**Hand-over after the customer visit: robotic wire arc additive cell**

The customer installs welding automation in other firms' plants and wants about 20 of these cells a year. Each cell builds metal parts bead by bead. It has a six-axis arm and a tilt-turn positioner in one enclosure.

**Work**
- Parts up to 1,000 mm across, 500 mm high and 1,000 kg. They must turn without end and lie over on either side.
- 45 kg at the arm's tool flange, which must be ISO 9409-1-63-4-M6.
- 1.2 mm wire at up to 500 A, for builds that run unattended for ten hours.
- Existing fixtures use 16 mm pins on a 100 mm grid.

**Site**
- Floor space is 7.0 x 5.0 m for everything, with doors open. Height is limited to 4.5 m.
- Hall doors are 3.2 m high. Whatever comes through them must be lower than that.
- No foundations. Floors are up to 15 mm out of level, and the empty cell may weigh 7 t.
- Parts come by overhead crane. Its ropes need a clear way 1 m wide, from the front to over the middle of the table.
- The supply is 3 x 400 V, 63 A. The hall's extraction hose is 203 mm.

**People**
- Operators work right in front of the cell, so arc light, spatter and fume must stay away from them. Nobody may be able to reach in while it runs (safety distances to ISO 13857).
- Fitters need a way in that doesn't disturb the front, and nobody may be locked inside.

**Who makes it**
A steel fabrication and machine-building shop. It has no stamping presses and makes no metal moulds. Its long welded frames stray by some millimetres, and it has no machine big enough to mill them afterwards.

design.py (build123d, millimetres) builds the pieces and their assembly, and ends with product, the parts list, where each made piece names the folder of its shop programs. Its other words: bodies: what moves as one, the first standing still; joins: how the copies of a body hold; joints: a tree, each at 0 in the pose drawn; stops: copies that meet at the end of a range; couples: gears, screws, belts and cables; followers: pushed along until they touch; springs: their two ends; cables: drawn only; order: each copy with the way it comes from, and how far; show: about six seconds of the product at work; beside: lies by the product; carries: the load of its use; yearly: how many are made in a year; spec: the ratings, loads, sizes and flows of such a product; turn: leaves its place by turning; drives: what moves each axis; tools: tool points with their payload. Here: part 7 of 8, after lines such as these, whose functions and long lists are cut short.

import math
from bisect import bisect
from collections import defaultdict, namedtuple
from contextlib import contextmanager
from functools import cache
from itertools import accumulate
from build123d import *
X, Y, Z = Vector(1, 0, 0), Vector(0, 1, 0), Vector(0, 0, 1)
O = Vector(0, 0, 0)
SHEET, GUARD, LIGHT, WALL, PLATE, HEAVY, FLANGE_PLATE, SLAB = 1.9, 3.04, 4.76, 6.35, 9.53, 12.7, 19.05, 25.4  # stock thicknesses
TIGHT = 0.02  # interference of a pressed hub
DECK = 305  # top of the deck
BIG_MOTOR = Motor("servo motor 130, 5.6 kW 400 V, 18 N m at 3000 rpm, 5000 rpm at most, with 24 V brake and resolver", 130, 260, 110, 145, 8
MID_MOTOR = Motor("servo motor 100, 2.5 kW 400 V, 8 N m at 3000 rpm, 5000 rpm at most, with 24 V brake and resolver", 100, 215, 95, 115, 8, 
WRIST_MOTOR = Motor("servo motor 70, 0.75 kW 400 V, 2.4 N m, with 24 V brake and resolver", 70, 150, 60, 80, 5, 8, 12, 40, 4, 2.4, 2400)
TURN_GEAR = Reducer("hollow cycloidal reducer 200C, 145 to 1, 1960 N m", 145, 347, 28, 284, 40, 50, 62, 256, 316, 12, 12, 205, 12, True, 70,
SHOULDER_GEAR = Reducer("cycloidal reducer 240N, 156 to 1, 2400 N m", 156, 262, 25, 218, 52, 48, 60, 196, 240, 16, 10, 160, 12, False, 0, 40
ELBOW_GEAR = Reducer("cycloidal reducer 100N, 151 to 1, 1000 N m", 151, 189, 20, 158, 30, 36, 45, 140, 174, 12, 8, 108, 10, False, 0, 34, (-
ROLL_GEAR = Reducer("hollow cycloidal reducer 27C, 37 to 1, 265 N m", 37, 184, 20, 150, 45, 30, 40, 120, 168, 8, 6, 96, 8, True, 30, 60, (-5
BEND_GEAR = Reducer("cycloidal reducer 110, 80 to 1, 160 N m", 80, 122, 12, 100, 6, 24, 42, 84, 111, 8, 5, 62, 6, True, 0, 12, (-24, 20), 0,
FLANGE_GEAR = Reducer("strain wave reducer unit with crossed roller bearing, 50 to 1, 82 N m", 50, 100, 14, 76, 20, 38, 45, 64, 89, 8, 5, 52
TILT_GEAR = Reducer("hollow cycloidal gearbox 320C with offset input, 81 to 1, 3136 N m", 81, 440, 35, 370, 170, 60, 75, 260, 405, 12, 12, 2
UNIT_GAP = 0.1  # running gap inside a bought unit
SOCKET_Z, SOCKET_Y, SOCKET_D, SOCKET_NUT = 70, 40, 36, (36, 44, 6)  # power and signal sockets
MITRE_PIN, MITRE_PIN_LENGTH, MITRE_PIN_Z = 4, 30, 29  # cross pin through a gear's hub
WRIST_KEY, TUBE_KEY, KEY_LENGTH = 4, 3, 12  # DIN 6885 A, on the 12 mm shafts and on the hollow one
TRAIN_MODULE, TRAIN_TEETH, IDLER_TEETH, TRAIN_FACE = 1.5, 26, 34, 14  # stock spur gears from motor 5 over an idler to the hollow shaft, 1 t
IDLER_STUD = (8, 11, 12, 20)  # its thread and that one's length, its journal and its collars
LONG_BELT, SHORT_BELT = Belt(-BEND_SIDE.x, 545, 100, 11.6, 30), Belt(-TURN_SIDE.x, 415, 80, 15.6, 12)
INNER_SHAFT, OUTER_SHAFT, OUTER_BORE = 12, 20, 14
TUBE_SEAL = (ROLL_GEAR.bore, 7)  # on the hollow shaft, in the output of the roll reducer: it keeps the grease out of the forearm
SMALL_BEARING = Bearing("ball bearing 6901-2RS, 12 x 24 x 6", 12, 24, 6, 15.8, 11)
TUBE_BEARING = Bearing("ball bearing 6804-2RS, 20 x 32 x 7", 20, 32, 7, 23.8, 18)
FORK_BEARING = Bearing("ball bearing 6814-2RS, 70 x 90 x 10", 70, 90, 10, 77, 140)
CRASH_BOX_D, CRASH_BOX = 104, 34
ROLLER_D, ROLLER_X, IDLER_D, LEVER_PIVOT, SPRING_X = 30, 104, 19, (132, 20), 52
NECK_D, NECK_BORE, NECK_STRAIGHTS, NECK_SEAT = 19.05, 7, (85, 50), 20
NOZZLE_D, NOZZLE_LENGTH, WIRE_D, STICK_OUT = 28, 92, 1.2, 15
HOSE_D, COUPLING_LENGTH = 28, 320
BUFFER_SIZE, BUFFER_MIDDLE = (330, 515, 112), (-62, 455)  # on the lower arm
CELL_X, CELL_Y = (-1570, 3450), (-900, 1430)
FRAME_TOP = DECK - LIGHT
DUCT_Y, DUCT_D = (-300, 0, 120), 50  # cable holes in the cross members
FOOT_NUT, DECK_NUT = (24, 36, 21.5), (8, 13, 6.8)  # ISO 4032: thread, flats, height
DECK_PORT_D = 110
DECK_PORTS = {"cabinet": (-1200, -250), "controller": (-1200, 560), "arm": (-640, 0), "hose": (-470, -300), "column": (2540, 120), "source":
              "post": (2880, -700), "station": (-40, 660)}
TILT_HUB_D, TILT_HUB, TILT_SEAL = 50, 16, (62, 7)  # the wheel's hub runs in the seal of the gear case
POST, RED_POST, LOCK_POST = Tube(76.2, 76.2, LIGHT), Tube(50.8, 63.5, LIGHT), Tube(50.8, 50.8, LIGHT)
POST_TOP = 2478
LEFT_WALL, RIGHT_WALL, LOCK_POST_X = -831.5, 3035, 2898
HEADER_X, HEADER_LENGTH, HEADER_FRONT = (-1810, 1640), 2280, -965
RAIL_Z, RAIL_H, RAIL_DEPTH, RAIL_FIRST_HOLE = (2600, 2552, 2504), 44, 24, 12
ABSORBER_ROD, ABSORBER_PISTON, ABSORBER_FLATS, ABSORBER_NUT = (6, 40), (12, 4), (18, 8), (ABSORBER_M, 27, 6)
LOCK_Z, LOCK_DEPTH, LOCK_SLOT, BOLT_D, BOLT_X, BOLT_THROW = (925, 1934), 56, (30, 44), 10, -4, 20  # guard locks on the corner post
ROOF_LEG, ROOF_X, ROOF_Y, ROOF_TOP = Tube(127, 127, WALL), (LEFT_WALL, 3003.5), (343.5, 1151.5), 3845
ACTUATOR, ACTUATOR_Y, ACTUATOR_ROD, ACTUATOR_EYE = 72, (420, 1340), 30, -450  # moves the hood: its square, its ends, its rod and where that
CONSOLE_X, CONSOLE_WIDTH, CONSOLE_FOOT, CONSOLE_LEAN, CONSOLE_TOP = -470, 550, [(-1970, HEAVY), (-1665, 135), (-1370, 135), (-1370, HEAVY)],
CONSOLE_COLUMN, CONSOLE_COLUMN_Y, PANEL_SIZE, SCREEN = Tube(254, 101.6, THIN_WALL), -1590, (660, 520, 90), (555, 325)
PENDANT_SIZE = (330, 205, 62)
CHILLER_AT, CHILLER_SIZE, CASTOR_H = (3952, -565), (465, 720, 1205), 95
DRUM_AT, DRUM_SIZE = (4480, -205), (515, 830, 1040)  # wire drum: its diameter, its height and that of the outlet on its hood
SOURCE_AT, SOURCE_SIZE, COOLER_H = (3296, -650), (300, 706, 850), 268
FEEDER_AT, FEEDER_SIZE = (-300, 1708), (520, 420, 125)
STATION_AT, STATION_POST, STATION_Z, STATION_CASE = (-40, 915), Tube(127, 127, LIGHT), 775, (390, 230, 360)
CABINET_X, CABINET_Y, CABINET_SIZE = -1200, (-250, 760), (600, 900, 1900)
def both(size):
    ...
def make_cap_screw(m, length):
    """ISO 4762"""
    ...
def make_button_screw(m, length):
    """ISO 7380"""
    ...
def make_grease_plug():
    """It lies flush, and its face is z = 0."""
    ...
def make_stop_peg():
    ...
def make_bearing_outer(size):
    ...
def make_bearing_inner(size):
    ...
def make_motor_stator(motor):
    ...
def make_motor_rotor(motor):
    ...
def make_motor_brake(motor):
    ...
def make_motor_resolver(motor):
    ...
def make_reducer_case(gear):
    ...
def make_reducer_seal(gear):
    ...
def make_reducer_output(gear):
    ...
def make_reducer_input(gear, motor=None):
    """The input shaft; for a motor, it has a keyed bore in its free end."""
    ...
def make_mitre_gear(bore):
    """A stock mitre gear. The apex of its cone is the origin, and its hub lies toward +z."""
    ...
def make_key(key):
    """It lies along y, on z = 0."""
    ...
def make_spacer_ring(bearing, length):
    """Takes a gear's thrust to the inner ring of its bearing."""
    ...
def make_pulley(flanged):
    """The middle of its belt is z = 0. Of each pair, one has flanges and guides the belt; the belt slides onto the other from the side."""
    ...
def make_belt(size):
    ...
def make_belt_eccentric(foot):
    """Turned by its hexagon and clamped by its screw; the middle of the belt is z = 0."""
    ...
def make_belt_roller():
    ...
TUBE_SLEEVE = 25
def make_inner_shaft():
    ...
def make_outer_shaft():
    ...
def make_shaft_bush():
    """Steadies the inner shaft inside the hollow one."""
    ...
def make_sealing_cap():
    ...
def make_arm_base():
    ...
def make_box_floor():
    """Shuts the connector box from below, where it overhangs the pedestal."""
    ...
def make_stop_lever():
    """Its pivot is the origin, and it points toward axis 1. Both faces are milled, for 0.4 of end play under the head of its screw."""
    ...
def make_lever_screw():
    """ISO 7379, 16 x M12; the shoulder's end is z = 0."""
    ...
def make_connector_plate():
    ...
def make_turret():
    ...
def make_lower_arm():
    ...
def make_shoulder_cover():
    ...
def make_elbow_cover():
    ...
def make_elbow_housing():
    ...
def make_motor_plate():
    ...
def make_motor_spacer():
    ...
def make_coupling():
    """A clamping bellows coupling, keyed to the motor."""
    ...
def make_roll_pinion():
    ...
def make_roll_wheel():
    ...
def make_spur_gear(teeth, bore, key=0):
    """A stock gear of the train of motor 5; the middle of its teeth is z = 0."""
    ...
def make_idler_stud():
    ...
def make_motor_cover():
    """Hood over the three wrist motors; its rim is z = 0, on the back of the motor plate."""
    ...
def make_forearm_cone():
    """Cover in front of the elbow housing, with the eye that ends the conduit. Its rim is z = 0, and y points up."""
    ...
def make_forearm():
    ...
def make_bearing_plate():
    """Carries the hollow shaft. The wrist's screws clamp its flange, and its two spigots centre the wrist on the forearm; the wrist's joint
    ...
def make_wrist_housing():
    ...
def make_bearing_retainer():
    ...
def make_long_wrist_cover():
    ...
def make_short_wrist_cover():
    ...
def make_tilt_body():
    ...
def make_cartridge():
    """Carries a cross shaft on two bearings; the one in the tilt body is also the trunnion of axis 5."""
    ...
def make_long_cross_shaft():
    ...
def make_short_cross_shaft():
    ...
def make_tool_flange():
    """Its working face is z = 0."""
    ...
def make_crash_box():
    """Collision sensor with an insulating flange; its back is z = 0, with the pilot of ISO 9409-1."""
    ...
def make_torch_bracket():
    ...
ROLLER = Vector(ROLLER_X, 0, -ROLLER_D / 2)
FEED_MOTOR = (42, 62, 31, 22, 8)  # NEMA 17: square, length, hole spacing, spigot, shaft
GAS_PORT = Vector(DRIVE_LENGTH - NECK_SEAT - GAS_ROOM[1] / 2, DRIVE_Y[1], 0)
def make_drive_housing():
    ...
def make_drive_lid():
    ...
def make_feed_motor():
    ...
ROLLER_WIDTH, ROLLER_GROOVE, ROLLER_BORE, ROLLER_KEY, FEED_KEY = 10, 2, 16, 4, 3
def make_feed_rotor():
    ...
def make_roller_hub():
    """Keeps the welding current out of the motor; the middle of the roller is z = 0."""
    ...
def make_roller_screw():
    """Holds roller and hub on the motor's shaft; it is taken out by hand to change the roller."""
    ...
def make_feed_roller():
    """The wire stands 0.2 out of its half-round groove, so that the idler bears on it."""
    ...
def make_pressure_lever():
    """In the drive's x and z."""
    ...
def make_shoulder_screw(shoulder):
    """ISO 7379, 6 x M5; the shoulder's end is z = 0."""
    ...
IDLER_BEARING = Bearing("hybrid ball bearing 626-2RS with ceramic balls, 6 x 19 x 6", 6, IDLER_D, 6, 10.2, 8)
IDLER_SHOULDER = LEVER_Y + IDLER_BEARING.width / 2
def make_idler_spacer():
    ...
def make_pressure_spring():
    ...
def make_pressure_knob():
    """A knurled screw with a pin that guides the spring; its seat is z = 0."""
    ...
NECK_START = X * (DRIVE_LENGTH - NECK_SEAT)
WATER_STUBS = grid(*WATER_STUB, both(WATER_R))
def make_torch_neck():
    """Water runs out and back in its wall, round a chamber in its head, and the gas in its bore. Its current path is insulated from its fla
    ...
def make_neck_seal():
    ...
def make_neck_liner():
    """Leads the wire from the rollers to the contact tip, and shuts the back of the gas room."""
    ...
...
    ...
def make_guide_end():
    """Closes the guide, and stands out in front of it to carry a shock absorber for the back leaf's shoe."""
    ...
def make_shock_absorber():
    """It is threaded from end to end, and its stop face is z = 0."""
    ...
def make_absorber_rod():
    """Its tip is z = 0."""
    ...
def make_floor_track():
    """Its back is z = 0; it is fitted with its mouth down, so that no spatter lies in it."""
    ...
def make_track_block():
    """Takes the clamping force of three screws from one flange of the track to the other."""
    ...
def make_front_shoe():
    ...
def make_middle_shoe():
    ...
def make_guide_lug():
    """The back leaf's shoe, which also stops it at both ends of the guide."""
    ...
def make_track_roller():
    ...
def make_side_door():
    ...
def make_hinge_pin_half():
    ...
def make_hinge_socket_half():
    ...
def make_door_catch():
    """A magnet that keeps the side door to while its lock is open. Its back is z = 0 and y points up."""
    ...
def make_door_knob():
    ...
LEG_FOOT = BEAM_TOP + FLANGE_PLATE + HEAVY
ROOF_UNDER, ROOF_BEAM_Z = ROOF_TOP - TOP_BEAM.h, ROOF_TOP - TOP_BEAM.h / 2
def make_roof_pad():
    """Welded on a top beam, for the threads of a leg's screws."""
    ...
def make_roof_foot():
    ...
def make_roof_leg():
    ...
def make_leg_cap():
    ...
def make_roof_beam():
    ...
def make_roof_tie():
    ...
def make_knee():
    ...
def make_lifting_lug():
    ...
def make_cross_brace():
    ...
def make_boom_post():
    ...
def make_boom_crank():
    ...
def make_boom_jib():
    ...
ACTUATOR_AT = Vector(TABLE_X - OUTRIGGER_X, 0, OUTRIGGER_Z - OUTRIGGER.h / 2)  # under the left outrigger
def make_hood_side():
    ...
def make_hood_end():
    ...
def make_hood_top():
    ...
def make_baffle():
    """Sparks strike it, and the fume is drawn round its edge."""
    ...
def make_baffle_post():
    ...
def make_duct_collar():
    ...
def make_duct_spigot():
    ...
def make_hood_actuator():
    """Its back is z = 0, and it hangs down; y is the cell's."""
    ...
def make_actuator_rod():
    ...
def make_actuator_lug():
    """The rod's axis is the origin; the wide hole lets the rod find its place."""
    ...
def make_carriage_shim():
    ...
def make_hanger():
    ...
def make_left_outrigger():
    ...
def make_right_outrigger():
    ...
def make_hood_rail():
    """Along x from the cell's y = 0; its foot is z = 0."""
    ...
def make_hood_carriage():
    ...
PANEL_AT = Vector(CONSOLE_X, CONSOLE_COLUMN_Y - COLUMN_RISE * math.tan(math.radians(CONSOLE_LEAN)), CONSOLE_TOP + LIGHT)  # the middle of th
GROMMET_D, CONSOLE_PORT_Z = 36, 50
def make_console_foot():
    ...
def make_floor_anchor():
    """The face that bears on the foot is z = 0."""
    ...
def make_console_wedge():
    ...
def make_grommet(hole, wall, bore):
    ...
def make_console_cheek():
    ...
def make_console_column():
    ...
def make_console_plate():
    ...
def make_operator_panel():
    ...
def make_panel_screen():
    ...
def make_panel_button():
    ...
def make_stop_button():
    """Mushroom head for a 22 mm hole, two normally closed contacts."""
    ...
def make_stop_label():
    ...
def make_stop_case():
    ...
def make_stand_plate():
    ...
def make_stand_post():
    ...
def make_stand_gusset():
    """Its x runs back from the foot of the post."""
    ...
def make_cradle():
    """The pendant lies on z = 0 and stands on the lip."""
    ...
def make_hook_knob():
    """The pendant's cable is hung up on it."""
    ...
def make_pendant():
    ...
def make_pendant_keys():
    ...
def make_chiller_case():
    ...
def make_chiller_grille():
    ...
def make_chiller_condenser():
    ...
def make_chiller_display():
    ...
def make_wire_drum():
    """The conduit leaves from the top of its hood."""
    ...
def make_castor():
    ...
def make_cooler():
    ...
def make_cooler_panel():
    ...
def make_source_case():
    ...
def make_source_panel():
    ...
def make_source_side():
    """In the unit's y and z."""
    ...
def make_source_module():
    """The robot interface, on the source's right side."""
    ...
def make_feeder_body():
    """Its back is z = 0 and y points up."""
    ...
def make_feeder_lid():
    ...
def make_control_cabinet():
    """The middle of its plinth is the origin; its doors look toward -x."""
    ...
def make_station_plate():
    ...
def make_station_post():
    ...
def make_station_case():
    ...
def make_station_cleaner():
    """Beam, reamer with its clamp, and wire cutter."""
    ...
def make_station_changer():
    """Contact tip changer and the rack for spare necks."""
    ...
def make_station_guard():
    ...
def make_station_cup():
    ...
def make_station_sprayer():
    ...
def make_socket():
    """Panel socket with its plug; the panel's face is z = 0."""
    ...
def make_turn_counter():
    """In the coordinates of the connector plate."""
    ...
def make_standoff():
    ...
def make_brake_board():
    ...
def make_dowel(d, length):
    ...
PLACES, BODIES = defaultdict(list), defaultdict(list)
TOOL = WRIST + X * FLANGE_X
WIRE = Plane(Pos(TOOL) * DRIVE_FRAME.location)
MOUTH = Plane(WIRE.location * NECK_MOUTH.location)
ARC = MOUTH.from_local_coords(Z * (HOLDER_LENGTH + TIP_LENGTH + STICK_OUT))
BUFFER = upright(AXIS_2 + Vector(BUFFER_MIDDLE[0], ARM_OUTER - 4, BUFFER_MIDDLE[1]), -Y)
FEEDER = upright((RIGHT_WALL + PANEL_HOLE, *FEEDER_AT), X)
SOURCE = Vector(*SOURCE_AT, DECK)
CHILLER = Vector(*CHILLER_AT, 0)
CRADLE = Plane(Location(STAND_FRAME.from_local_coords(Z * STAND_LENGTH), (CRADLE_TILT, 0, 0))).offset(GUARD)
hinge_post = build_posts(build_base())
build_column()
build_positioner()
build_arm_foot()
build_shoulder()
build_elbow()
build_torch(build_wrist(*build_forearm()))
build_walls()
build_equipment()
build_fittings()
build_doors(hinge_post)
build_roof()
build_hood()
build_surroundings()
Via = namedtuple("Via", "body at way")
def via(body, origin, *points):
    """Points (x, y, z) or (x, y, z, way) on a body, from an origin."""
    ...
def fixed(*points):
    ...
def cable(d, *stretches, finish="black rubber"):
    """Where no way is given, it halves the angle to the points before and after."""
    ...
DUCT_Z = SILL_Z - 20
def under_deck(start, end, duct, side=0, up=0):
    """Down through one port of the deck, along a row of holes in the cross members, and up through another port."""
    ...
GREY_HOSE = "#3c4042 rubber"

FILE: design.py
for k, y in enumerate(both(60)):
    cable(19, fixed((CHILLER.X + y, CHILLER.Y + CHILLER_SIZE[1], 400, Y), (3650, 380 + y, 430, -X), (SOURCE.X + 80, SOURCE.Y + SOURCE_SIZE[1], DECK + 120 + y / 2, -Y)), finish=("#1c4fa0 rubber", "#b8141c rubber")[k])
FEEDER_OUT = [FEEDER.from_local_coords((-FEEDER_SIZE[0] / 2 - 22, y, 48)) for y in (-90, -20, 50)]
cable(HOSE_D, via("frame", FEEDER_OUT[2], (0, 0, 0, -Y), (0, -190, -250, -Z)), fixed((3105, -640, 900), (3105, -380, 560), (3105, -200, 700), (3105, 60, 900), (3170, 190, 960), (SOURCE.X - 60, SOURCE.Y + SOURCE_SIZE[1], DECK + 660, -Y)))
cable(11, via("frame", FEEDER_OUT[0], (0, 0, 0, -Y), (-25, -60, -100, -Z)), fixed((3075, -500, 1100), (3075, -330, 600), (DECK_PORTS["feeder"][0] - 35, DECK_PORTS["feeder"][1] + 30, DECK, -Z), (3200, -100, 200), (3270, 180, DECK, Z),
                                                                            (3275, 170, 600, Z), (SOURCE.X + 60, SOURCE.Y + SOURCE_SIZE[1], DECK + 480, -Y)))
cable(10, fixed((CHILLER.X + 150, CHILLER.Y + CHILLER_SIZE[1], 180, Y), (CHILLER.X + 100, 420, 5), (CELL_X[1], 520, 5, -X), (CABINET_X + 300, 520, 5, -X), (CABINET_X + 90, 100, 60), (CABINET_X + 30, DECK_PORTS["cabinet"][1] + 20, DECK, Z)))  # chiller's mains
cable(10, fixed((3135, CELL_Y[1] + 150, 5, -Y), (3135, 100, 5, -Y), (DECK_PORTS["feeder"][0] - 25, DECK_PORTS["feeder"][1] - 30, DECK, Z), (3085, -250, 700), (3085, 40, 1350, Z)),
      via("frame", FEEDER.from_local_coords((FEEDER_SIZE[0] / 2, -120, 48)), (0, 0, 0, -Y)))  # shielding gas, from the shop's line
cable(12, fixed((*DRUM_AT, DRUM_SIZE[2], Z), (3367, 220, 1825, -X)), via("frame", FEEDER.from_local_coords((FEEDER_SIZE[0] / 2, 100, 48)), (0, 0, 0, -Y)))  # wire conduit, from the drum over the chiller
for y, finish in ((-60, "#1c4fa0 rubber"), (0, "#b8141c rubber")):  # the torch's water, out and back
    cable(10, fixed((SOURCE.X - 70 - y / 2, SOURCE.Y + SOURCE_SIZE[1], DECK + 200, Y), (3170, 190 + y / 3, DECK + 420, Z), (3130, 130 + y / 2, 1400, Z)), via("frame", FEEDER.from_local_coords((FEEDER_SIZE[0] / 2, y, 48)), (0, 0, 0, -Y)), finish=finish)
cable(8, under_deck("cabinet", "source", DUCT_Y[1], 0, 19), fixed((3380, 215, DECK + 250), (SOURCE.X + SOURCE_SIZE[0] / 2 + 22, SOURCE.Y + 620, DECK + 450, -Y)))  # field bus, to the source's robot interface
BUFFER_ENDS = [BUFFER.from_local_coords((0, y, 0.45 * BUFFER_SIZE[2])) for y in both(BUFFER_SIZE[1] / 2 + 12)]
cable(HOSE_D, via("frame", FEEDER_OUT[1], (0, 0, 0, -Y), (0, -125, -180, -Z)), fixed((3105, -560, 1050), (3110, -330, 800)), under_deck("feeder", "hose", DUCT_Y[0]), fixed((-540, -330, 470), (-660, -450, 400), (-640, -640, DECK + 16), (-470, -720, DECK + 15), (-330, -580, DECK + 16), (-340, -400, 430), (-370, -320, 740)),  # slack for axis 1
      via("lower arm", O, (-200, -380, 1020), (20, -380, 1130)), via("lower arm", BUFFER_ENDS[0], (0, 0, 0, Z)), finish=GREY_HOSE)
cable(HOSE_D, via("lower arm", BUFFER_ENDS[1], (0, 0, 0, Z)), via("lower arm", O, (-20, -275, 1990), (-250, -210, 2130)), via("upper arm", O, (-290, -150, 2320), (-5, -80, 2400), (358, 0, 2440)),
      [Via("flange", WIRE.from_local_coords((-COUPLING_LENGTH - 260, 0, -50)), None), Via("flange", WIRE.from_local_coords((20 - COUPLING_LENGTH, 0, 0)), WIRE.x_dir)], finish=GREY_HOSE)


def on_torch(*points):
    return [Via("flange", WIRE.from_local_coords(p[:3]), WIRE.from_local_coords(p[3]) - WIRE.origin if len(p) > 3 else None) for p in points]


cable(WIRE_D, on_torch((20 - COUPLING_LENGTH, 0, 0, X), (ROLLER_X - 40, 0, 0, X), (ROLLER_X, 0, (WIRE_D - ROLLER_GROOVE) / 2, X), (ROLLER_X + 40, 0, 0, X), (NECK_START.X + NECK_STRAIGHTS[0], 0, 0, X)),
      [Via("flange", MOUTH.origin - MOUTH.z_dir * NECK_STRAIGHTS[1], MOUTH.z_dir), Via("flange", ARC, MOUTH.z_dir)], finish="copper")
cable(6, on_torch((-60, 29, 0, X + Y), (60, 38, 28, X), (GAS_PORT.X - 24, 56, 24), (GAS_PORT.X - 4, 62, 6), (*(GAS_PORT + Y * 16), -Y)))  # gas
for stub, side, finish in zip(WATER_STUBS, (-1, 1), ("#1c4fa0 rubber", "#b8141c rubber")):  # insulated leads that carry both water and welding current
    cable(9, on_torch((-115, 27, 10 * side, X + Y), (10, 52, 50 * side, X), (150, 80, 50 * side, X), (stub.X + 8, 78, 22 * side), (stub.X, stub.Y + 14, stub.Z, -Y), (*stub, -Y)), finish=finish)
cable(5, on_torch((-90, 29, 0, X + Y), (20, 70, 50, X), (ROLLER_X, 78, ROLLER.Z + FEED_MOTOR[0] / 2 + 10, -Z)))
cable(5, on_torch((-60, 0, -29, -Z)), via("flange", TOOL, (CRASH_BOX / 2, 0, CRASH_BOX_D / 2, -Z)))
cable(5, on_torch((-40, -29, 0, -Y)), via("flange", TOOL, (50, -62, 150), (96, -11, 115, Y)))

# stop buttons, guards, lamps and the service station
POST_BACK = LOCK_POST_Y + LOCK_POST.h / 2
LOCK_PORTS = [[(RIGHT_WALL, RED_POST_Y + 4, z + v + math.copysign(60, v), Z), (RIGHT_WALL, CELL_Y[0], z + v, Y * math.copysign(1, v))][::1 if v < 0 else -1] for z in LOCK_Z for v in both(-LOCK_WIRE_Z)]
cable(8, under_deck("cabinet", "post", DUCT_Y[1], 10, 10), fixed((LOCK_POST_X + 40, POST_BACK + 40, 600, Z), (LOCK_POST_X + 70, POST_BACK + 30, STOP_BUTTON_Z - 90, Z), (LOCK_POST_X + 36, POST_BACK + 30, STOP_BUTTON_Z - 15, -X)))
cable(6, fixed((LOCK_POST_X + 36, POST_BACK + 30, STOP_BUTTON_Z, X), (LOCK_POST_X + 82, POST_BACK + 10, STOP_BUTTON_Z - 90, -Z), (LOCK_POST_X + 55, RED_POST_Y + 10, POST_ENTRY_Z + 90, -Z),
               (RIGHT_WALL - RED_POST.w / 2, RED_POST_Y, POST_ENTRY_Z, X), (RIGHT_WALL + 4, RED_POST_Y, POST_ENTRY_Z + 45, Z), *LOCK_PORTS[0]))
cable(6, fixed(*LOCK_PORTS[1], *LOCK_PORTS[2]))
TERMINALS, LAMP_HALF, LEAD_Z = HEADER_X[1] + TERMINAL_X, LAMP_LENGTH / 2 - 55, POST_TOP - 20
TERMINAL_ENDS = [TERMINALS + v for v in both(TERMINAL_BOX[0] / 2)]
cable(10, under_deck("cabinet", "post", DUCT_Y[0], 0, -19.5), fixed((LOCK_POST_X - 31, LOCK_POST_Y, 700, Z), (LOCK_POST_X - 31, LOCK_POST_Y, LEAD_Z - 45, Z), (TERMINAL_ENDS[1], LOCK_POST_Y, LEAD_Z - 12, -X)))
cable(6, fixed((TERMINAL_ENDS[0], FRONT_WALL, LEAD_Z, -X), (LAMPS[0] + LAMP_HALF, FRONT_WALL, LEAD_Z, -X)))
SWITCH_AT = Vector(HEADER_X[1] + SWITCH_X, CELL_Y[0] - 16, RAIL_Z[2] - 15)
cable(5, fixed((TERMINAL_ENDS[0], FRONT_WALL - 20, LEAD_Z, -X), (TERMINAL_ENDS[0] - 120, CELL_Y[0] + 3, POST_TOP - 9, -X), (SWITCH_AT.X + 50, CELL_Y[0] + 3, POST_TOP - 9, -X), (*SWITCH_AT, Z)))
cable(5, fixed((TERMINAL_ENDS[0], FRONT_WALL + 20, LEAD_Z, -X), (TERMINAL_ENDS[0] - 120, POST_BACK - 3, POST_TOP - 9, -X), (HEADER_X[1] + 70, POST_BACK - 3, POST_TOP - 9, -X), (HEADER_X[1] + 6, POST_BACK - 10, LEAD_Z, -X),
               (HEADER_X[1] - 20, FRONT_WALL + 15, POST_TOP + 15, Z), (HEADER_X[1] - 14, FRONT_WALL, HEADER_Z, Z), (HEADER_X[1] - 16, HEADER_FRONT + 8, HEADER_Z + STRIP_Z, -Y), (HEADER_X[1] + 6, HEADER_FRONT - 12, HEADER_Z + STRIP_Z, X), (HEADER_X[1] + STRIP_X[0], HEADER_FRONT - 3, HEADER_Z + STRIP_Z, X)))
cable(6, fixed((CABINET_X + 200, CABINET_Y[0] - 300, DECK + CABINET_SIZE[2], Z), (LEFT_WALL - 85, -700, BEAM_TOP - 20, Z), (LEFT_WALL - 50, -700, BEAM_TOP + 15, X), (LEFT_WALL + 50, -700, BEAM_TOP + 15, X),
               (LEFT_WALL + 85, -700, BEAM_TOP - 20, -Z), (LEFT_WALL + 90, -720, POST_TOP + 20, -Z), (LEFT_WALL + 150, -770, LEAD_Z - 8, X - Y), (LEFT_WALL + 320, FRONT_WALL, LEAD_Z, X), (LAMPS[1] - LAMP_HALF, FRONT_WALL, LEAD_Z, X)))  # the left lamp
BEHIND_ROOF = ROOF_Y[1] + ROOF_LEG.h / 2 + 8

cable(8, via("frame", ACTUATOR_AT, (-ACTUATOR / 2, ACTUATOR_Y[1] - 60, -ACTUATOR / 2, -X)), fixed((150, BEHIND_ROOF, ROOF_BEAM_Z - 40, -X), (ROOF_X[0] + 200, BEHIND_ROOF, ROOF_BEAM_Z - 40, -X), (ROOF_X[0], BEHIND_ROOF, ROOF_UNDER - 200, -Z),
      (ROOF_X[0], BEHIND_ROOF, LEG_FOOT + 300, -Z), (ROOF_X[0] - 160, BEHIND_ROOF, LEG_FOOT + 60), (CABINET_X + 130, 900, POST_TOP - 60), (CABINET_X + 100, 100, DECK + CABINET_SIZE[2], -Z)))  # hood
cable(6, under_deck("cabinet", "source", DUCT_Y[1], -12, 14)[:-1], fixed((RIGHT_WALL - 60, DOOR_POST_Y - 130, DUCT_Z), (RIGHT_WALL, DOOR_POST_Y, FRAME_TOP - 10, Z), (RIGHT_WALL, DOOR_POST_Y, SIDE_LOCK.Z - 90, Z),
                                                                       (*(SIDE_LOCK + Z * LOCK_WIRE_Z - Y * 8), Y), (*(SIDE_LOCK + Z * LOCK_WIRE_Z), Y)))  # up the door post, to the side door's lock
cable(12, under_deck("cabinet", "station", DUCT_Y[0], 0, 19), fixed((STATION_AT[0] - 40, STATION_AT[1] - STATION_CASE[1] / 2, STATION_Z + 60, Y)))
cable(8, fixed((STATION_AT[0] + 30, CELL_Y[1] + 150, 4, -Y), (STATION_AT[0] + 30, 950, 4, -Y), (STATION_AT[0] + 30, DECK_PORTS["station"][1], DECK, Z), (STATION_AT[0] + 40, STATION_AT[1] - STATION_CASE[1] / 2, STATION_Z + 60, Y)))  # compressed air

# console and pendant
FLOOR_ENTRY = (DECK_PORTS["cabinet"][0], DECK_PORTS["cabinet"][1] - 35, DECK, Z)
cable(12, fixed((*PANEL_AT, -Z), (CONSOLE_X, PANEL_AT.Y + 40, PANEL_AT.Z - 160), (CONSOLE_X, CONSOLE_COLUMN_Y - 40, CONSOLE_FOOT[1][1] + 160), (CONSOLE_X, CONSOLE_COLUMN_Y, CONSOLE_FOOT[1][1], -Z), (CONSOLE_X, CONSOLE_FOOT[2][0], CONSOLE_PORT_Z, Y),
                (CONSOLE_X - 60, -1150, 6), (-1050, -700, 6), FLOOR_ENTRY))
PENDANT_END = CRADLE.from_local_coords((-PENDANT_SIZE[0] / 2, 0, 30))
cable(9, via("frame", PENDANT_END, (0, 0, 0, -X), (-150, 0, -260, -Z), (-110, 0, -800), (-20, 10, -1150)), fixed((-1490, -1520, 8, Y + X * 0.3), (-1500, -960, 105, Y), (-1480, -760, 105), (-1330, -450, 130), (FLOOR_ENTRY[0] - 25, FLOOR_ENTRY[1] + 10, DECK, Z)), finish="#d8101c rubber")


def arm_pose(*angles):
    return {f"axis {k}": angle for k, angle in enumerate(angles, 1)}


if __name__ == "__main__":
    assembly = Compound(children=[
        *[place * make_sill() for place in PLACES["Sill"]],  # Sill
        *[place * make_end_sill() for place in PLACES["End sill"]],  # End sill
        *[place * make_cross_member() for place in PLACES["Cross member"]],  # Cross member
        *[place * make_arm_pad() for place in PLACES["Arm pad"]],  # Arm pad
        *[place * make_column_pad() for place in PLACES["Column pad"]],  # Column pad
        *[place * make_foot_plate() for place in PLACES["Foot plate"]],  # Foot plate
        *[place * make_levelling_foot() for place in PLACES["Levelling foot"]],  # Levelling foot
        *[place * make_nut(*FOOT_NUT) for place in PLACES["Foot nut"]],  # Foot nut
        *[place * make_left_deck() for place in PLACES["Left deck"]],  # Left deck
        *[place * make_middle_deck() for place in PLACES["Middle deck"]],  # Middle deck
        *[place * make_right_deck() for place in PLACES["Right deck"]],  # Right deck
        *[place * make_door_guide() for place in PLACES["Door guide"]],  # Door guide
        *[place * make_guide_end() for place in PLACES["Guide end"]],  # Guide end
        *[place * make_floor_track() for place in PLACES["Floor track"]],  # Floor track
        *[place * make_track_block() for place in PLACES["Track block"]],  # Track block
        *[place * make_shock_absorber() for place in PLACES["Shock absorber"]],  # Shock absorber
        *[place * make_absorber_rod() for place in PLACES["Absorber rod"]],  # Absorber rod
        *[place * make_nut(*ABSORBER_NUT) for place in PLACES["Absorber nut"]],  # Absorber nut
        *[place * make_post() for place in PLACES["Post"]],  # Post
        *[place * make_door_post() for place in PLACES["Door post"]],  # Door post
        *[place * make_corner_post() for place in PLACES["Corner post"]],  # Corner post
        *[place * make_lock_post() for place in PLACES["Lock post"]],  # Lock post
        *[place * make_door_jamb() for place in PLACES["Door jamb"]],  # Door jamb
        *[place * make_jamb_bar() for place in PLACES["Jamb bar"]],  # Jamb bar
        *[place * make_back_beam() for place in PLACES["Back beam"]],  # Back beam
        *[place * make_rail_carrier() for place in PLACES["Rail carrier"]],  # Rail carrier
        *[place * make_top_beam() for place in PLACES["Top beam"]],  # Top beam
        *[place * make_roof_pad() for place in PLACES["Roof pad"]],  # Roof pad
        *[place * make_header() for place in PLACES["Header"]],  # Header
        *[place * make_header_cap() for place in PLACES["Header cap"]],  # Header cap
        *[place * make_carrier_cap() for place in PLACES["Carrier cap"]],  # Carrier cap
        *[place * make_column_foot() for place in PLACES["Column foot"]],  # Column foot
        *[place * make_column_side() for place in PLACES["Column side"]],  # Column side
        *[place * make_column_front() for place in PLACES["Column front"]],  # Column front
        *[place * make_column_back() for place in PLACES["Column back"]],  # Column back
        *[place * make_column_cover() for place in PLACES["Column cover"]],  # Column cover
        *[place * make_column_top() for place in PLACES["Column top"]],  # Column top
        *[place * make_head_foot() for place in PLACES["Head foot"]],  # Head foot
        *[place * make_head_front() for place in PLACES["Head front"]],  # Head front
        *[place * make_tilt_stop() for place in PLACES["Tilt stop"]],  # Tilt stop
        *[place * make_head_side() for place in PLACES["Head side"]],  # Head side
        *[place * make_head_roof() for place in PLACES["Head roof"]],  # Head roof
        *[place * make_lifting_eye() for place in PLACES["Lifting eye"]],  # Lifting eye
        *[place * make_head_cover() for place in PLACES["Head cover"]],  # Head cover
        *[place * make_reducer_case(TILT_GEAR) for place in PLACES["Tilt reducer case"]],  # Tilt reducer case
        *[place * make_reducer_seal(TILT_GEAR) for place in PLACES["Tilt reducer seal"]],  # Tilt reducer seal
        *[place * make_reducer_output(TILT_GEAR) for place in PLACES["Tilt reducer output"]],  # Tilt reducer output
        *[place * make_reducer_input(TILT_GEAR) for place in PLACES["Tilt reducer input"]],  # Tilt reducer input
        *[place * make_l_deck() for place in PLACES["L deck"]],  # L deck
        *[place * make_l_side() for place in PLACES["L side"]],  # L side
        *[place * make_l_flange() for place in PLACES["L flange"]],  # L flange
        *[place * make_l_upper_skin() for place in PLACES["L upper skin"]],  # L upper skin
        *[place * make_l_lower_skin() for place in PLACES["L lower skin"]],  # L lower skin
        *[place * make_l_cover() for place in PLACES["L cover"]],  # L cover
        *[place * make_stop_peg() for place in PLACES["Stop peg"]],  # Stop peg
        *[place * make_gear_case() for place in PLACES["Gear case"]],  # Gear case
        *[place * make_shaft_seal(TILT_HUB_D, *TILT_SEAL) for place in PLACES["Gear case seal"]],  # Gear case seal
        *[place * make_tilt_wheel() for place in PLACES["Tilt wheel"]],  # Tilt wheel
        *[place * make_dowel(8, 30) for place in PLACES["Head dowel"]],  # Head dowel
        *[place * make_head_back() for place in PLACES["Head back"]],  # Head back
        *[place * make_grease_plug() for place in PLACES["Grease plug"]],  # Grease plug
        *[place * make_motor_stator(BIG_MOTOR) for place in PLACES["Big motor stator"]],  # Big motor stator
        *[place * make_motor_rotor(BIG_MOTOR) for place in PLACES["Big motor rotor"]],  # Big motor rotor
        *[place * make_motor_brake(BIG_MOTOR) for place in PLACES["Big motor brake"]],  # Big motor brake
        *[place * make_motor_resolver(BIG_MOTOR) for place in PLACES["Big motor resolver"]],  # Big motor resolver
        *[place * make_tilt_pinion() for place in PLACES["Tilt pinion"]],  # Tilt pinion
        *[place * make_cable_hood() for place in PLACES["Cable hood"]],  # Cable hood
        *[place * make_cable_hood_cheek() for place in PLACES["Cable hood cheek"]],  # Cable hood cheek
        *[place * make_grommet(HOOD_PORT_D, GUARD, 60) for place in PLACES["Hood grommet"]],  # Hood grommet
        *[place * make_motor_guard() for place in PLACES["Motor guard"]],  # Motor guard
        *[place * make_motor_guard_cheek() for place in PLACES["Motor guard cheek"]],  # Motor guard cheek
        *[place * make_grommet(GUARD_PORT_D, LIGHT, 22) for place in PLACES["Guard grommet"]],  # Guard grommet
        *[place * make_table_top() for place in PLACES["Table top"]],  # Table top
        *[place * make_table_cup() for place in PLACES["Table cup"]],  # Table cup
        *[place * make_table_drum() for place in PLACES["Table drum"]],  # Table drum
        *[place * make_table_plug() for place in PLACES["Table plug"]],  # Table plug
        *[place * make_table_rib() for place in PLACES["Table rib"]],  # Table rib
        *[place * make_table_rim() for place in PLACES["Table rim"]],  # Table rim
        *[place * make_table_hub() for place in PLACES["Table hub"]],  # Table hub
        *[place * make_reducer_case(TURN_GEAR) for place in PLACES["Turn reducer case"]],  # Turn reducer case
        *[place * make_reducer_seal(TURN_GEAR) for place in PLACES["Turn reducer seal"]],  # Turn reducer seal
        *[place * make_reducer_output(TURN_GEAR) for place in PLACES["Turn reducer output"]],  # Turn reducer output
        *[place * make_reducer_input(TURN_GEAR, BIG_MOTOR) for place in PLACES["Turn reducer input"]],  # Turn reducer input
        *[place * make_return_shaft() for place in PLACES["Return shaft"]],  # Return shaft
        *[place * make_brush_holder() for place in PLACES["Brush holder"]],  # Brush holder
        *[place * make_brush() for place in PLACES["Brush"]],  # Brush
        *[place * make_junction_box() for place in PLACES["Junction box"]],  # Junction box
        *[place * make_pedestal_foot() for place in PLACES["Pedestal foot"]],  # Pedestal foot
        *[place * make_pedestal_shell() for place in PLACES["Pedestal shell"]],  # Pedestal shell
        *[place * make_pedestal_top() for place in PLACES["Pedestal top"]],  # Pedestal top
        *[place * make_dowel(12, 30) for place in PLACES["Base dowel"]],  # Base dowel
        *[place * make_arm_base() for place in PLACES["Arm base"]],  # Arm base
        *[place * make_box_floor() for place in PLACES["Box floor"]],  # Box floor
        *[place * make_stop_lever() for place in PLACES["Stop lever"]],  # Stop lever
        *[place * make_lever_screw() for place in PLACES["Lever screw"]],  # Lever screw
        *[place * make_turret() for place in PLACES["Turret"]],  # Turret
        *[place * make_connector_plate() for place in PLACES["Connector plate"]],  # Connector plate
        *[place * make_standoff() for place in PLACES["Standoff"]],  # Standoff
        *[place * make_brake_board() for place in PLACES["Brake release board"]],  # Brake release board
        *[place * make_socket() for place in PLACES["Socket"]],  # Socket
        *[place * make_nut(*SOCKET_NUT) for place in PLACES["Socket nut"]],  # Socket nut
        *[place * make_turn_counter() for place in PLACES["Turn counter"]],  # Turn counter
        *[place * make_reducer_case(SHOULDER_GEAR) for place in PLACES["Shoulder reducer case"]],  # Shoulder reducer case
        *[place * make_reducer_seal(SHOULDER_GEAR) for place in PLACES["Shoulder reducer seal"]],  # Shoulder reducer seal
        *[place * make_reducer_output(SHOULDER_GEAR) for place in PLACES["Shoulder reducer output"]],  # Shoulder reducer output
        *[place * make_reducer_input(SHOULDER_GEAR, BIG_MOTOR) for place in PLACES["Shoulder reducer input"]],  # Shoulder reducer input
        *[place * make_lower_arm() for place in PLACES["Lower arm"]],  # Lower arm
        *[place * make_shoulder_cover() for place in PLACES["Shoulder cover"]],  # Shoulder cover
        *[place * make_elbow_housing() for place in PLACES["Elbow housing"]],  # Elbow housing
        *[place * make_dowel(6, 16) for place in PLACES["Plate dowel"]],  # Plate dowel
        *[place * make_reducer_case(ELBOW_GEAR) for place in PLACES["Elbow reducer case"]],  # Elbow reducer case
        *[place * make_reducer_seal(ELBOW_GEAR) for place in PLACES["Elbow reducer seal"]],  # Elbow reducer seal
        *[place * make_reducer_output(ELBOW_GEAR) for place in PLACES["Elbow reducer output"]],  # Elbow reducer output
        *[place * make_reducer_input(ELBOW_GEAR, MID_MOTOR) for place in PLACES["Elbow reducer input"]],  # Elbow reducer input
        *[place * make_motor_stator(MID_MOTOR) for place in PLACES["Elbow motor stator"]],  # Elbow motor stator
        *[place * make_motor_rotor(MID_MOTOR) for place in PLACES["Elbow motor rotor"]],  # Elbow motor rotor
        *[place * make_motor_brake(MID_MOTOR) for place in PLACES["Elbow motor brake"]],  # Elbow motor brake
        *[place * make_motor_resolver(MID_MOTOR) for place in PLACES["Elbow motor resolver"]],  # Elbow motor resolver
        *[place * make_elbow_cover() for place in PLACES["Elbow cover"]],  # Elbow cover
        *[place * make_reducer_case(ROLL_GEAR) for place in PLACES["Roll reducer case"]],  # Roll reducer case
        *[place * make_reducer_seal(ROLL_GEAR) for place in PLACES["Roll reducer seal"]],  # Roll reducer seal
        *[place * make_reducer_output(ROLL_GEAR) for place in PLACES["Roll reducer output"]],  # Roll reducer output
        *[place * make_reducer_input(ROLL_GEAR) for place in PLACES["Roll reducer input"]],  # Roll reducer input
        *[place * make_forearm() for place in PLACES["Forearm"]],  # Forearm
        *[place * make_shaft_seal(OUTER_SHAFT, *TUBE_SEAL) for place in PLACES["Tube seal"]],  # Tube seal
        *[place * make_roll_wheel() for place in PLACES["Roll wheel"]],  # Roll wheel
        *[place * make_forearm_cone() for place in PLACES["Forearm cone"]],  # Forearm cone
        *[place * make_motor_plate() for place in PLACES["Motor plate"]],  # Motor plate
        *[place * make_bearing_outer(TUBE_BEARING) for place in PLACES["Tube bearing outer ring"]],  # Tube bearing outer ring
        *[place * make_bearing_inner(TUBE_BEARING) for place in PLACES["Tube bearing inner ring"]],  # Tube bearing inner ring
        *[place * make_motor_spacer() for place in PLACES["Motor spacer"]],  # Motor spacer
        *[place * make_outer_shaft() for place in PLACES["Hollow shaft"]],  # Hollow shaft
        *[place * make_key(TUBE_KEY) for place in PLACES["Tube key"]],  # Tube key
        *[place * make_spur_gear(TRAIN_TEETH, OUTER_SHAFT - TIGHT, TUBE_KEY) for place in PLACES["Tube gear"]],  # Tube gear
        *[place * make_spur_gear(TRAIN_TEETH, WRIST_MOTOR.shaft, WRIST_MOTOR.key) for place in PLACES["Bend pinion"]],  # Bend pinion
        *[place * make_idler_stud() for place in PLACES["Idler stud"]],  # Idler stud
        *[place * make_spur_gear(IDLER_TEETH, IDLER_STUD[2] + UNIT_GAP) for place in PLACES["Idler gear"]],  # Idler gear
        *[place * make_shaft_bush() for place in PLACES["Shaft bush"]],  # Shaft bush
        *[place * make_motor_stator(WRIST_MOTOR) for place in PLACES["Wrist motor stator"]],  # Wrist motor stator
        *[place * make_motor_rotor(WRIST_MOTOR) for place in PLACES["Wrist motor rotor"]],  # Wrist motor rotor
        *[place * make_motor_brake(WRIST_MOTOR) for place in PLACES["Wrist motor brake"]],  # Wrist motor brake
        *[place * make_motor_resolver(WRIST_MOTOR) for place in PLACES["Wrist motor resolver"]],  # Wrist motor resolver
        *[place * make_roll_pinion() for place in PLACES["Roll pinion"]],  # Roll pinion
        *[place * make_pulley(True) for place in PLACES["Pulley"]],  # Pulley
        *[place * make_pulley(False) for place in PLACES["Plain pulley"]],  # Plain pulley
        *[place * make_belt_eccentric(SHORT_BELT.foot) for place in PLACES["Belt eccentric"]],  # Belt eccentric
        *[place * make_belt_roller() for place in PLACES["Belt roller"]],  # Belt roller
        *[place * make_coupling() for place in PLACES["Coupling"]],  # Coupling
        *[place * make_inner_shaft() for place in PLACES["Inner shaft"]],  # Inner shaft
        *[place * make_motor_cover() for place in PLACES["Motor cover"]],  # Motor cover
        *[place * make_bearing_plate() for place in PLACES["Bearing plate"]],  # Bearing plate
        *[place * make_spacer_ring(TUBE_BEARING, TUBE_SLEEVE) for place in PLACES["Thrust sleeve"]],  # Thrust sleeve
        *[place * make_mitre_gear(OUTER_SHAFT - TIGHT) for place in PLACES["Tube mitre gear"]],  # Tube mitre gear
        *[place * make_mitre_gear(INNER_SHAFT - TIGHT) for place in PLACES["Mitre gear"]],  # Mitre gear
        *[place * make_dowel(MITRE_PIN, MITRE_PIN_LENGTH) for place in PLACES["Gear pin"]],  # Gear pin
        *[place * make_wrist_housing() for place in PLACES["Wrist housing"]],  # Wrist housing
        *[place * make_bearing_retainer() for place in PLACES["Bearing retainer"]],  # Bearing retainer
        *[place * make_bearing_outer(SMALL_BEARING) for place in PLACES["Shaft bearing outer ring"]],  # Shaft bearing outer ring
        *[place * make_bearing_inner(SMALL_BEARING) for place in PLACES["Shaft bearing inner ring"]],  # Shaft bearing inner ring
        *[place * make_sealing_cap() for place in PLACES["Sealing cap"]],  # Sealing cap
        *[place * make_cartridge() for place in PLACES["Cartridge"]],  # Cartridge
        *[place * make_long_cross_shaft() for place in PLACES["Long cross shaft"]],  # Long cross shaft
        *[place * make_spacer_ring(SMALL_BEARING, 1) for place in PLACES["Thrust ring"]],  # Thrust ring
        *[place * make_key(WRIST_KEY) for place in PLACES["Key"]],  # Key
        *[place * make_short_cross_shaft() for place in PLACES["Short cross shaft"]],  # Short cross shaft
        *[place * make_tilt_body() for place in PLACES["Tilt body"]],  # Tilt body
        *[place * make_reducer_case(FLANGE_GEAR) for place in PLACES["Flange reducer case"]],  # Flange reducer case
        *[place * make_reducer_seal(FLANGE_GEAR) for place in PLACES["Flange reducer seal"]],  # Flange reducer seal
        *[place * make_reducer_output(FLANGE_GEAR) for place in PLACES["Flange reducer output"]],  # Flange reducer output
        *[place * make_reducer_input(FLANGE_GEAR) for place in PLACES["Flange reducer input"]],  # Flange reducer input
        *[place * make_tool_flange() for place in PLACES["Tool flange"]],  # Tool flange
        *[place * make_reducer_case(BEND_GEAR) for place in PLACES["Bend reducer case"]],  # Bend reducer case
        *[place * make_reducer_seal(BEND_GEAR) for place in PLACES["Bend reducer seal"]],  # Bend reducer seal
        *[place * make_reducer_output(BEND_GEAR) for place in PLACES["Bend reducer output"]],  # Bend reducer output
        *[place * make_reducer_input(BEND_GEAR) for place in PLACES["Bend reducer input"]],  # Bend reducer input
        *[place * make_bearing_outer(FORK_BEARING) for place in PLACES["Fork bearing outer ring"]],  # Fork bearing outer ring
        *[place * make_bearing_inner(FORK_BEARING) for place in PLACES["Fork bearing inner ring"]],  # Fork bearing inner ring
        *[place * make_belt(LONG_BELT) for place in PLACES["Long belt"]],  # Long belt
        *[place * make_belt_eccentric(LONG_BELT.foot) for place in PLACES["Long belt eccentric"]],  # Long belt eccentric
        *[place * make_long_wrist_cover() for place in PLACES["Long wrist cover"]],  # Long wrist cover
        *[place * make_belt(SHORT_BELT) for place in PLACES["Short belt"]],  # Short belt
        *[place * make_short_wrist_cover() for place in PLACES["Short wrist cover"]],  # Short wrist cover
        *[place * make_dowel(6, 16) for place in PLACES["Flange dowel"]],  # Flange dowel
        *[place * make_crash_box() for place in PLACES["Crash box"]],  # Crash box
        *[place * make_torch_bracket() for place in PLACES["Torch bracket"]],  # Torch bracket
        *[place * make_scanner_arm() for place in PLACES["Scanner arm"]],  # Scanner arm
        *[place * make_scanner() for place in PLACES["Scanner"]],  # Scanner
        *[place * make_scanner_amplifier() for place in PLACES["Scanner amplifier"]],  # Scanner amplifier
        *[place * make_drive_housing() for place in PLACES["Drive housing"]],  # Drive housing
        *[place * make_gas_fitting() for place in PLACES["Gas fitting"]],  # Gas fitting
        *[place * make_feed_motor() for place in PLACES["Feed motor"]],  # Feed motor
        *[place * make_feed_rotor() for place in PLACES["Feed rotor"]],  # Feed rotor
        *[place * make_roller_hub() for place in PLACES["Roller hub"]],  # Roller hub
        *[place * make_feed_roller() for place in PLACES["Feed roller"]],  # Feed roller
        *[place * make_roller_screw() for place in PLACES["Roller screw"]],  # Roller screw
        *[place * make_pressure_lever() for place in PLACES["Pressure lever"]],  # Pressure lever
        *[place * make_idler_spacer() for place in PLACES["Idler spacer"]],  # Idler spacer
        *[place * make_bearing_outer(IDLER_BEARING) for place in PLACES["Idler bearing outer ring"]],  # Idler bearing outer ring
        *[place * make_bearing_inner(IDLER_BEARING) for place in PLACES["Idler bearing inner ring"]],  # Idler bearing inner ring
        *[place * make_shoulder_screw(IDLER_SHOULDER) for place in PLACES["Idler screw"]],  # Idler screw
        *[place * make_shoulder_screw(7) for place in PLACES["Pivot screw"]],  # Pivot screw
        *[place * make_pressure_spring() for place in PLACES["Pressure spring"]],  # Pressure spring
        *[place * make_pressure_knob() for place in PLACES["Pressure knob"]],  # Pressure knob
        *[place * make_drive_lid() for place in PLACES["Drive lid"]],  # Drive lid
        *[place * make_hose_coupling() for place in PLACES["Hose coupling"]],  # Hose coupling
        *[place * make_hose_sleeve() for place in PLACES["Hose sleeve"]],  # Hose sleeve
        *[place * make_torch_neck() for place in PLACES["Torch neck"]],  # Torch neck
        *[place * make_insulator() for place in PLACES["Insulator"]],  # Insulator
        *[place * make_neck_seal() for place in PLACES["Neck seal"]],  # Neck seal
        *[place * make_tip_holder() for place in PLACES["Tip holder"]],  # Tip holder
        *[place * make_contact_tip() for place in PLACES["Contact tip"]],  # Contact tip
        *[place * make_gas_nozzle() for place in PLACES["Gas nozzle"]],  # Gas nozzle
        *[place * make_neck_liner() for place in PLACES["Neck liner"]],  # Neck liner
        *[place * make_wire_buffer() for place in PLACES["Wire buffer"]],  # Wire buffer
        *[place * make_panel_shim() for place in PLACES["Panel shim"]],  # Panel shim
        *[place * make_low_panel() for place in PLACES["Low panel"]],  # Low panel
        *[place * make_wall_panel() for place in PLACES["Wall panel"]],  # Wall panel
        *[place * make_feeder_panel() for place in PLACES["Feeder panel"]],  # Feeder panel
        *[place * make_feeder_body() for place in PLACES["Feeder body"]],  # Feeder body
        *[place * make_feeder_lid() for place in PLACES["Feeder lid"]],  # Feeder lid
        *[place * make_wall_cover() for place in PLACES["Wall cover"]],  # Wall cover
        *[place * make_bay_panel() for place in PLACES["Bay panel"]],  # Bay panel
        *[place * make_tall_panel() for place in PLACES["Tall panel"]],  # Tall panel
        *[place * make_inlet_panel() for place in PLACES["Inlet panel"]],  # Inlet panel
        *[place * make_inlet_hood() for place in PLACES["Inlet hood"]],  # Inlet hood
        *[place * make_grommet(DECK_PORT_D, LIGHT, 104) for place in PLACES["Deck grommet"]],  # Deck grommet
        *[place * make_control_cabinet() for place in PLACES["Control cabinet"]],  # Control cabinet
        *[place * make_nut(*DECK_NUT) for place in PLACES["Deck nut"]],  # Deck nut
        *[place * make_source_side() for place in PLACES["Source side"]],  # Source side
        *[place * make_cooler() for place in PLACES["Cooler"]],  # Cooler
        *[place * make_cooler_panel() for place in PLACES["Cooler panel"]],  # Cooler panel
        *[place * make_source_case() for place in PLACES["Source case"]],  # Source case
        *[place * make_source_panel() for place in PLACES["Source panel"]],  # Source panel
        *[place * make_source_module() for place in PLACES["Source module"]],  # Source module
        *[place * make_station_plate() for place in PLACES["Station plate"]],  # Station plate
        *[place * make_station_post() for place in PLACES["Station post"]],  # Station post
        *[place * make_station_cup() for place in PLACES["Station cup"]],  # Station cup
        *[place * make_station_case() for place in PLACES["Station case"]],  # Station case
        *[place * make_station_cleaner() for place in PLACES["Station cleaner"]],  # Station cleaner
        *[place * make_station_changer() for place in PLACES["Station changer"]],  # Station changer
        *[place * make_station_guard() for place in PLACES["Station guard"]],  # Station guard
        *[place * make_station_sprayer() for place in PLACES["Station sprayer"]],  # Station sprayer
        *[place * make_bar_lamp(LAMP_LENGTH, 60, 40) for place in PLACES["Work lamp"]],  # Work lamp
        *[place * make_terminal_box() for place in PLACES["Terminal box"]],  # Terminal box
        *[place * make_bar_lamp(STRIP_X[1] - STRIP_X[0], 24, 12) for place in PLACES["Signal lamp"]],  # Signal lamp
        *[place * make_door_switch() for place in PLACES["Door switch"]],  # Door switch
        *[place * make_stop_case() for place in PLACES["Stop case"]],  # Stop case
        *[place * make_stop_label() for place in PLACES["Stop label"]],  # Stop label
        *[place * make_stop_button() for place in PLACES["Stop button"]],  # Stop button
        *[place * make_grommet(LOCK_WIRE_D, RED_POST.wall, 7) for place in PLACES["Post grommet"]],  # Post grommet
        *[place * make_door_rail() for place in PLACES["Door rail"]],  # Door rail
        *[place * make_slider() for place in PLACES["Door slider"]],  # Door slider
        *[place * make_runner_screw() for place in PLACES["Runner screw"]],  # Runner screw
        *[place * make_end_stop() for place in PLACES["End stop"]],  # End stop
        *[place * make_back_runner() for place in PLACES["Back runner"]],  # Back runner
        *[place * make_back_leaf() for place in PLACES["Back leaf"]],  # Back leaf
        *[place * make_back_stile() for place in PLACES["Back stile"]],  # Back stile
        *[place * make_long_transom() for place in PLACES["Long transom"]],  # Long transom
        *[place * make_guide_lug() for place in PLACES["Guide lug"]],  # Guide lug
        *[place * make_catch_bar() for place in PLACES["Catch bar"]],  # Catch bar
        *[place * make_window() for place in PLACES["Window"]],  # Window
        *[place * make_middle_runner() for place in PLACES["Middle runner"]],  # Middle runner
        *[place * make_middle_leaf() for place in PLACES["Middle leaf"]],  # Middle leaf
        *[place * make_middle_stile() for place in PLACES["Middle stile"]],  # Middle stile
        *[place * make_middle_shoe() for place in PLACES["Middle shoe"]],  # Middle shoe
        *[place * make_switch_target() for place in PLACES["Switch target"]],  # Switch target
        *[place * make_front_runner() for place in PLACES["Front runner"]],  # Front runner
        *[place * make_front_leaf() for place in PLACES["Front leaf"]],  # Front leaf
        *[place * make_front_stile() for place in PLACES["Front stile"]],  # Front stile
        *[place * make_short_transom() for place in PLACES["Short transom"]],  # Short transom

        *[place * make_front_shoe() for place in PLACES["Front shoe"]],  # Front shoe
        *[place * make_leaf_return() for place in PLACES["Leaf return"]],  # Leaf return
        *[place * make_lock_tongue() for place in PLACES["Lock tongue"]],  # Lock tongue
        *[place * make_track_roller() for place in PLACES["Track roller"]],  # Track roller
        *[place * make_guard_lock() for place in PLACES["Guard lock"]],  # Guard lock
        *[place * make_lock_bolt() for place in PLACES["Lock bolt"]],  # Lock bolt
        *[place * make_door_catch() for place in PLACES["Door catch"]],  # Door catch
        *[place * make_hinge_pin_half() for place in PLACES["Hinge pin half"]],  # Hinge pin half
        *[place * make_side_door() for place in PLACES["Side door"]],  # Side door
        *[place * make_side_tongue() for place in PLACES["Side tongue"]],  # Side tongue
        *[place * make_hinge_socket_half() for place in PLACES["Hinge socket half"]],  # Hinge socket half
        *[place * make_door_knob() for place in PLACES["Door knob"]],  # Door knob
        *[place * make_roof_beam() for place in PLACES["Roof beam"]],  # Roof beam
        *[place * make_roof_leg() for place in PLACES["Roof leg"]],  # Roof leg
        *[place * make_roof_foot() for place in PLACES["Roof foot"]],  # Roof foot
        *[place * make_leg_cap() for place in PLACES["Leg cap"]],  # Leg cap
        *[place * make_knee() for place in PLACES["Knee"]],  # Knee
        *[place * make_lifting_lug() for place in PLACES["Lifting lug"]],  # Lifting lug
        *[place * make_roof_tie() for place in PLACES["Roof tie"]],  # Roof tie
        *[place * make_cross_brace() for place in PLACES["Cross brace"]],  # Cross brace
        *[place * make_boom_post() for place in PLACES["Boom post"]],  # Boom post
        *[place * make_boom_crank() for place in PLACES["Boom crank"]],  # Boom crank
        *[place * make_boom_jib() for place in PLACES["Boom jib"]],  # Boom jib
        *[place * make_left_outrigger() for place in PLACES["Left outrigger"]],  # Left outrigger
        *[place * make_right_outrigger() for place in PLACES["Right outrigger"]],  # Right outrigger
        *[place * make_hood_actuator() for place in PLACES["Hood actuator"]],  # Hood actuator
        *[place * make_actuator_rod() for place in PLACES["Actuator rod"]],  # Actuator rod
        *[place * make_hood_top() for place in PLACES["Hood top"]],  # Hood top
        *[place * make_hood_side() for place in PLACES["Hood side"]],  # Hood side
        *[place * make_hood_end() for place in PLACES["Hood end"]],  # Hood end
        *[place * make_baffle_post() for place in PLACES["Baffle post"]],  # Baffle post
        *[place * make_baffle() for place in PLACES["Baffle"]],  # Baffle
        *[place * make_duct_collar() for place in PLACES["Duct collar"]],  # Duct collar
        *[place * make_duct_spigot() for place in PLACES["Duct spigot"]],  # Duct spigot
        *[place * make_hanger() for place in PLACES["Hanger"]],  # Hanger
        *[place * make_hood_rail() for place in PLACES["Hood rail"]],  # Hood rail
        *[place * make_hood_carriage() for place in PLACES["Hood carriage"]],  # Hood carriage
        *[place * make_actuator_lug() for place in PLACES["Actuator lug"]],  # Actuator lug
        *[place * make_carriage_shim() for place in PLACES["Carriage shim"]],  # Carriage shim
        *[place * make_castor() for place in PLACES["Castor"]],  # Castor
        *[place * make_wire_drum() for place in PLACES["Wire drum"]],  # Wire drum
        *[place * make_chiller_case() for place in PLACES["Chiller case"]],  # Chiller case
        *[place * make_chiller_grille() for place in PLACES["Chiller grille"]],  # Chiller grille
        *[place * make_chiller_condenser() for place in PLACES["Chiller condenser"]],  # Chiller condenser
        *[place * make_chiller_display() for place in PLACES["Chiller display"]],  # Chiller display
        *[place * make_stand_plate() for place in PLACES["Stand plate"]],  # Stand plate
        *[place * make_stand_post() for place in PLACES["Stand post"]],  # Stand post
        *[place * make_stand_gusset() for place in PLACES["Stand gusset"]],  # Stand gusset
        *[place * make_cradle() for place in PLACES["Cradle"]],  # Cradle
        *[place * make_hook_knob() for place in PLACES["Hook knob"]],  # Hook knob
        *[place * make_pendant() for place in PLACES["Pendant"]],  # Pendant
        *[place * make_pendant_keys() for place in PLACES["Pendant keys"]],  # Pendant keys
        *[place * make_console_foot() for place in PLACES["Console foot"]],  # Console foot
        *[place * make_floor_anchor() for place in PLACES["Floor anchor"]],  # Floor anchor
        *[place * make_console_wedge() for place in PLACES["Console wedge"]],  # Console wedge
        *[place * make_console_cheek() for place in PLACES["Console cheek"]],  # Console cheek
        *[place * make_grommet(GROMMET_D, LIGHT, 14) for place in PLACES["Console grommet"]],  # Console grommet
        *[place * make_console_column() for place in PLACES["Console column"]],  # Console column
        *[place * make_console_plate() for place in PLACES["Console plate"]],  # Console plate
        *[place * make_operator_panel() for place in PLACES["Operator panel"]],  # Operator panel
        *[place * make_panel_screen() for place in PLACES["Panel screen"]],  # Panel screen
        *[place * make_panel_button() for place in PLACES["Panel button"]],  # Panel button
        *[place * make_button_screw(4, 10) for place in PLACES["Button screw M4x10"]],  # Button screw M4x10
        *[place * make_button_screw(5, 8) for place in PLACES["Button screw M5x8"]],  # Button screw M5x8
        *[place * make_button_screw(5, 10) for place in PLACES["Button screw M5x10"]],  # Button screw M5x10
        *[place * make_button_screw(5, 12) for place in PLACES["Button screw M5x12"]],  # Button screw M5x12
        *[place * make_button_screw(5, 20) for place in PLACES["Button screw M5x20"]],  # Button screw M5x20
        *[place * make_button_screw(6, 8) for place in PLACES["Button screw M6x8"]],  # Button screw M6x8
        *[place * make_button_screw(6, 12) for place in PLACES["Button screw M6x12"]],  # Button screw M6x12
        *[place * make_button_screw(8, 10) for place in PLACES["Button screw M8x10"]],  # Button screw M8x10
        *[place * make_button_screw(8, 12) for place in PLACES["Button screw M8x12"]],  # Button screw M8x12
        *[place * make_button_screw(8, 45) for place in PLACES["Button screw M8x45"]],  # Button screw M8x45
        *[place * make_cap_screw(3, 6) for place in PLACES["Cap screw M3x6"]],  # Cap screw M3x6
        *[place * make_cap_screw(3, 16) for place in PLACES["Cap screw M3x16"]],  # Cap screw M3x16
        *[place * make_cap_screw(4, 12) for place in PLACES["Cap screw M4x12"]],  # Cap screw M4x12
        *[place * make_cap_screw(4, 20) for place in PLACES["Cap screw M4x20"]],  # Cap screw M4x20
        *[place * make_cap_screw(5, 16) for place in PLACES["Cap screw M5x16"]],  # Cap screw M5x16
        *[place * make_cap_screw(5, 25) for place in PLACES["Cap screw M5x25"]],  # Cap screw M5x25
        *[place * make_cap_screw(5, 30) for place in PLACES["Cap screw M5x30"]],  # Cap screw M5x30
        *[place * make_cap_screw(6, 10) for place in PLACES["Cap screw M6x10"]],  # Cap screw M6x10
        *[place * make_cap_screw(6, 12) for place in PLACES["Cap screw M6x12"]],  # Cap screw M6x12
        *[place * make_cap_screw(6, 16) for place in PLACES["Cap screw M6x16"]],  # Cap screw M6x16
        *[place * make_cap_screw(6, 20) for place in PLACES["Cap screw M6x20"]],  # Cap screw M6x20
        *[place * make_cap_screw(6, 25) for place in PLACES["Cap screw M6x25"]],  # Cap screw M6x25
        *[place * make_cap_screw(6, 30) for place in PLACES["Cap screw M6x30"]],  # Cap screw M6x30
        *[place * make_cap_screw(6, 45) for place in PLACES["Cap screw M6x45"]],  # Cap screw M6x45
        *[place * make_cap_screw(6, 50) for place in PLACES["Cap screw M6x50"]],  # Cap screw M6x50
        *[place * make_cap_screw(8, 16) for place in PLACES["Cap screw M8x16"]],  # Cap screw M8x16
        *[place * make_cap_screw(8, 20) for place in PLACES["Cap screw M8x20"]],  # Cap screw M8x20
        *[place * make_cap_screw(8, 25) for place in PLACES["Cap screw M8x25"]],  # Cap screw M8x25
        *[place * make_cap_screw(8, 35) for place in PLACES["Cap screw M8x35"]],  # Cap screw M8x35
        *[place * make_cap_screw(8, 90) for place in PLACES["Cap screw M8x90"]],  # Cap screw M8x90
        *[place * make_cap_screw(10, 20) for place in PLACES["Cap screw M10x20"]],  # Cap screw M10x20
        *[place * make_cap_screw(10, 25) for place in PLACES["Cap screw M10x25"]],  # Cap screw M10x25
        *[place * make_cap_screw(10, 30) for place in PLACES["Cap screw M10x30"]],  # Cap screw M10x30
        *[place * make_cap_screw(10, 40) for place in PLACES["Cap screw M10x40"]],  # Cap screw M10x40
        *[place * make_cap_screw(12, 35) for place in PLACES["Cap screw M12x35"]],  # Cap screw M12x35
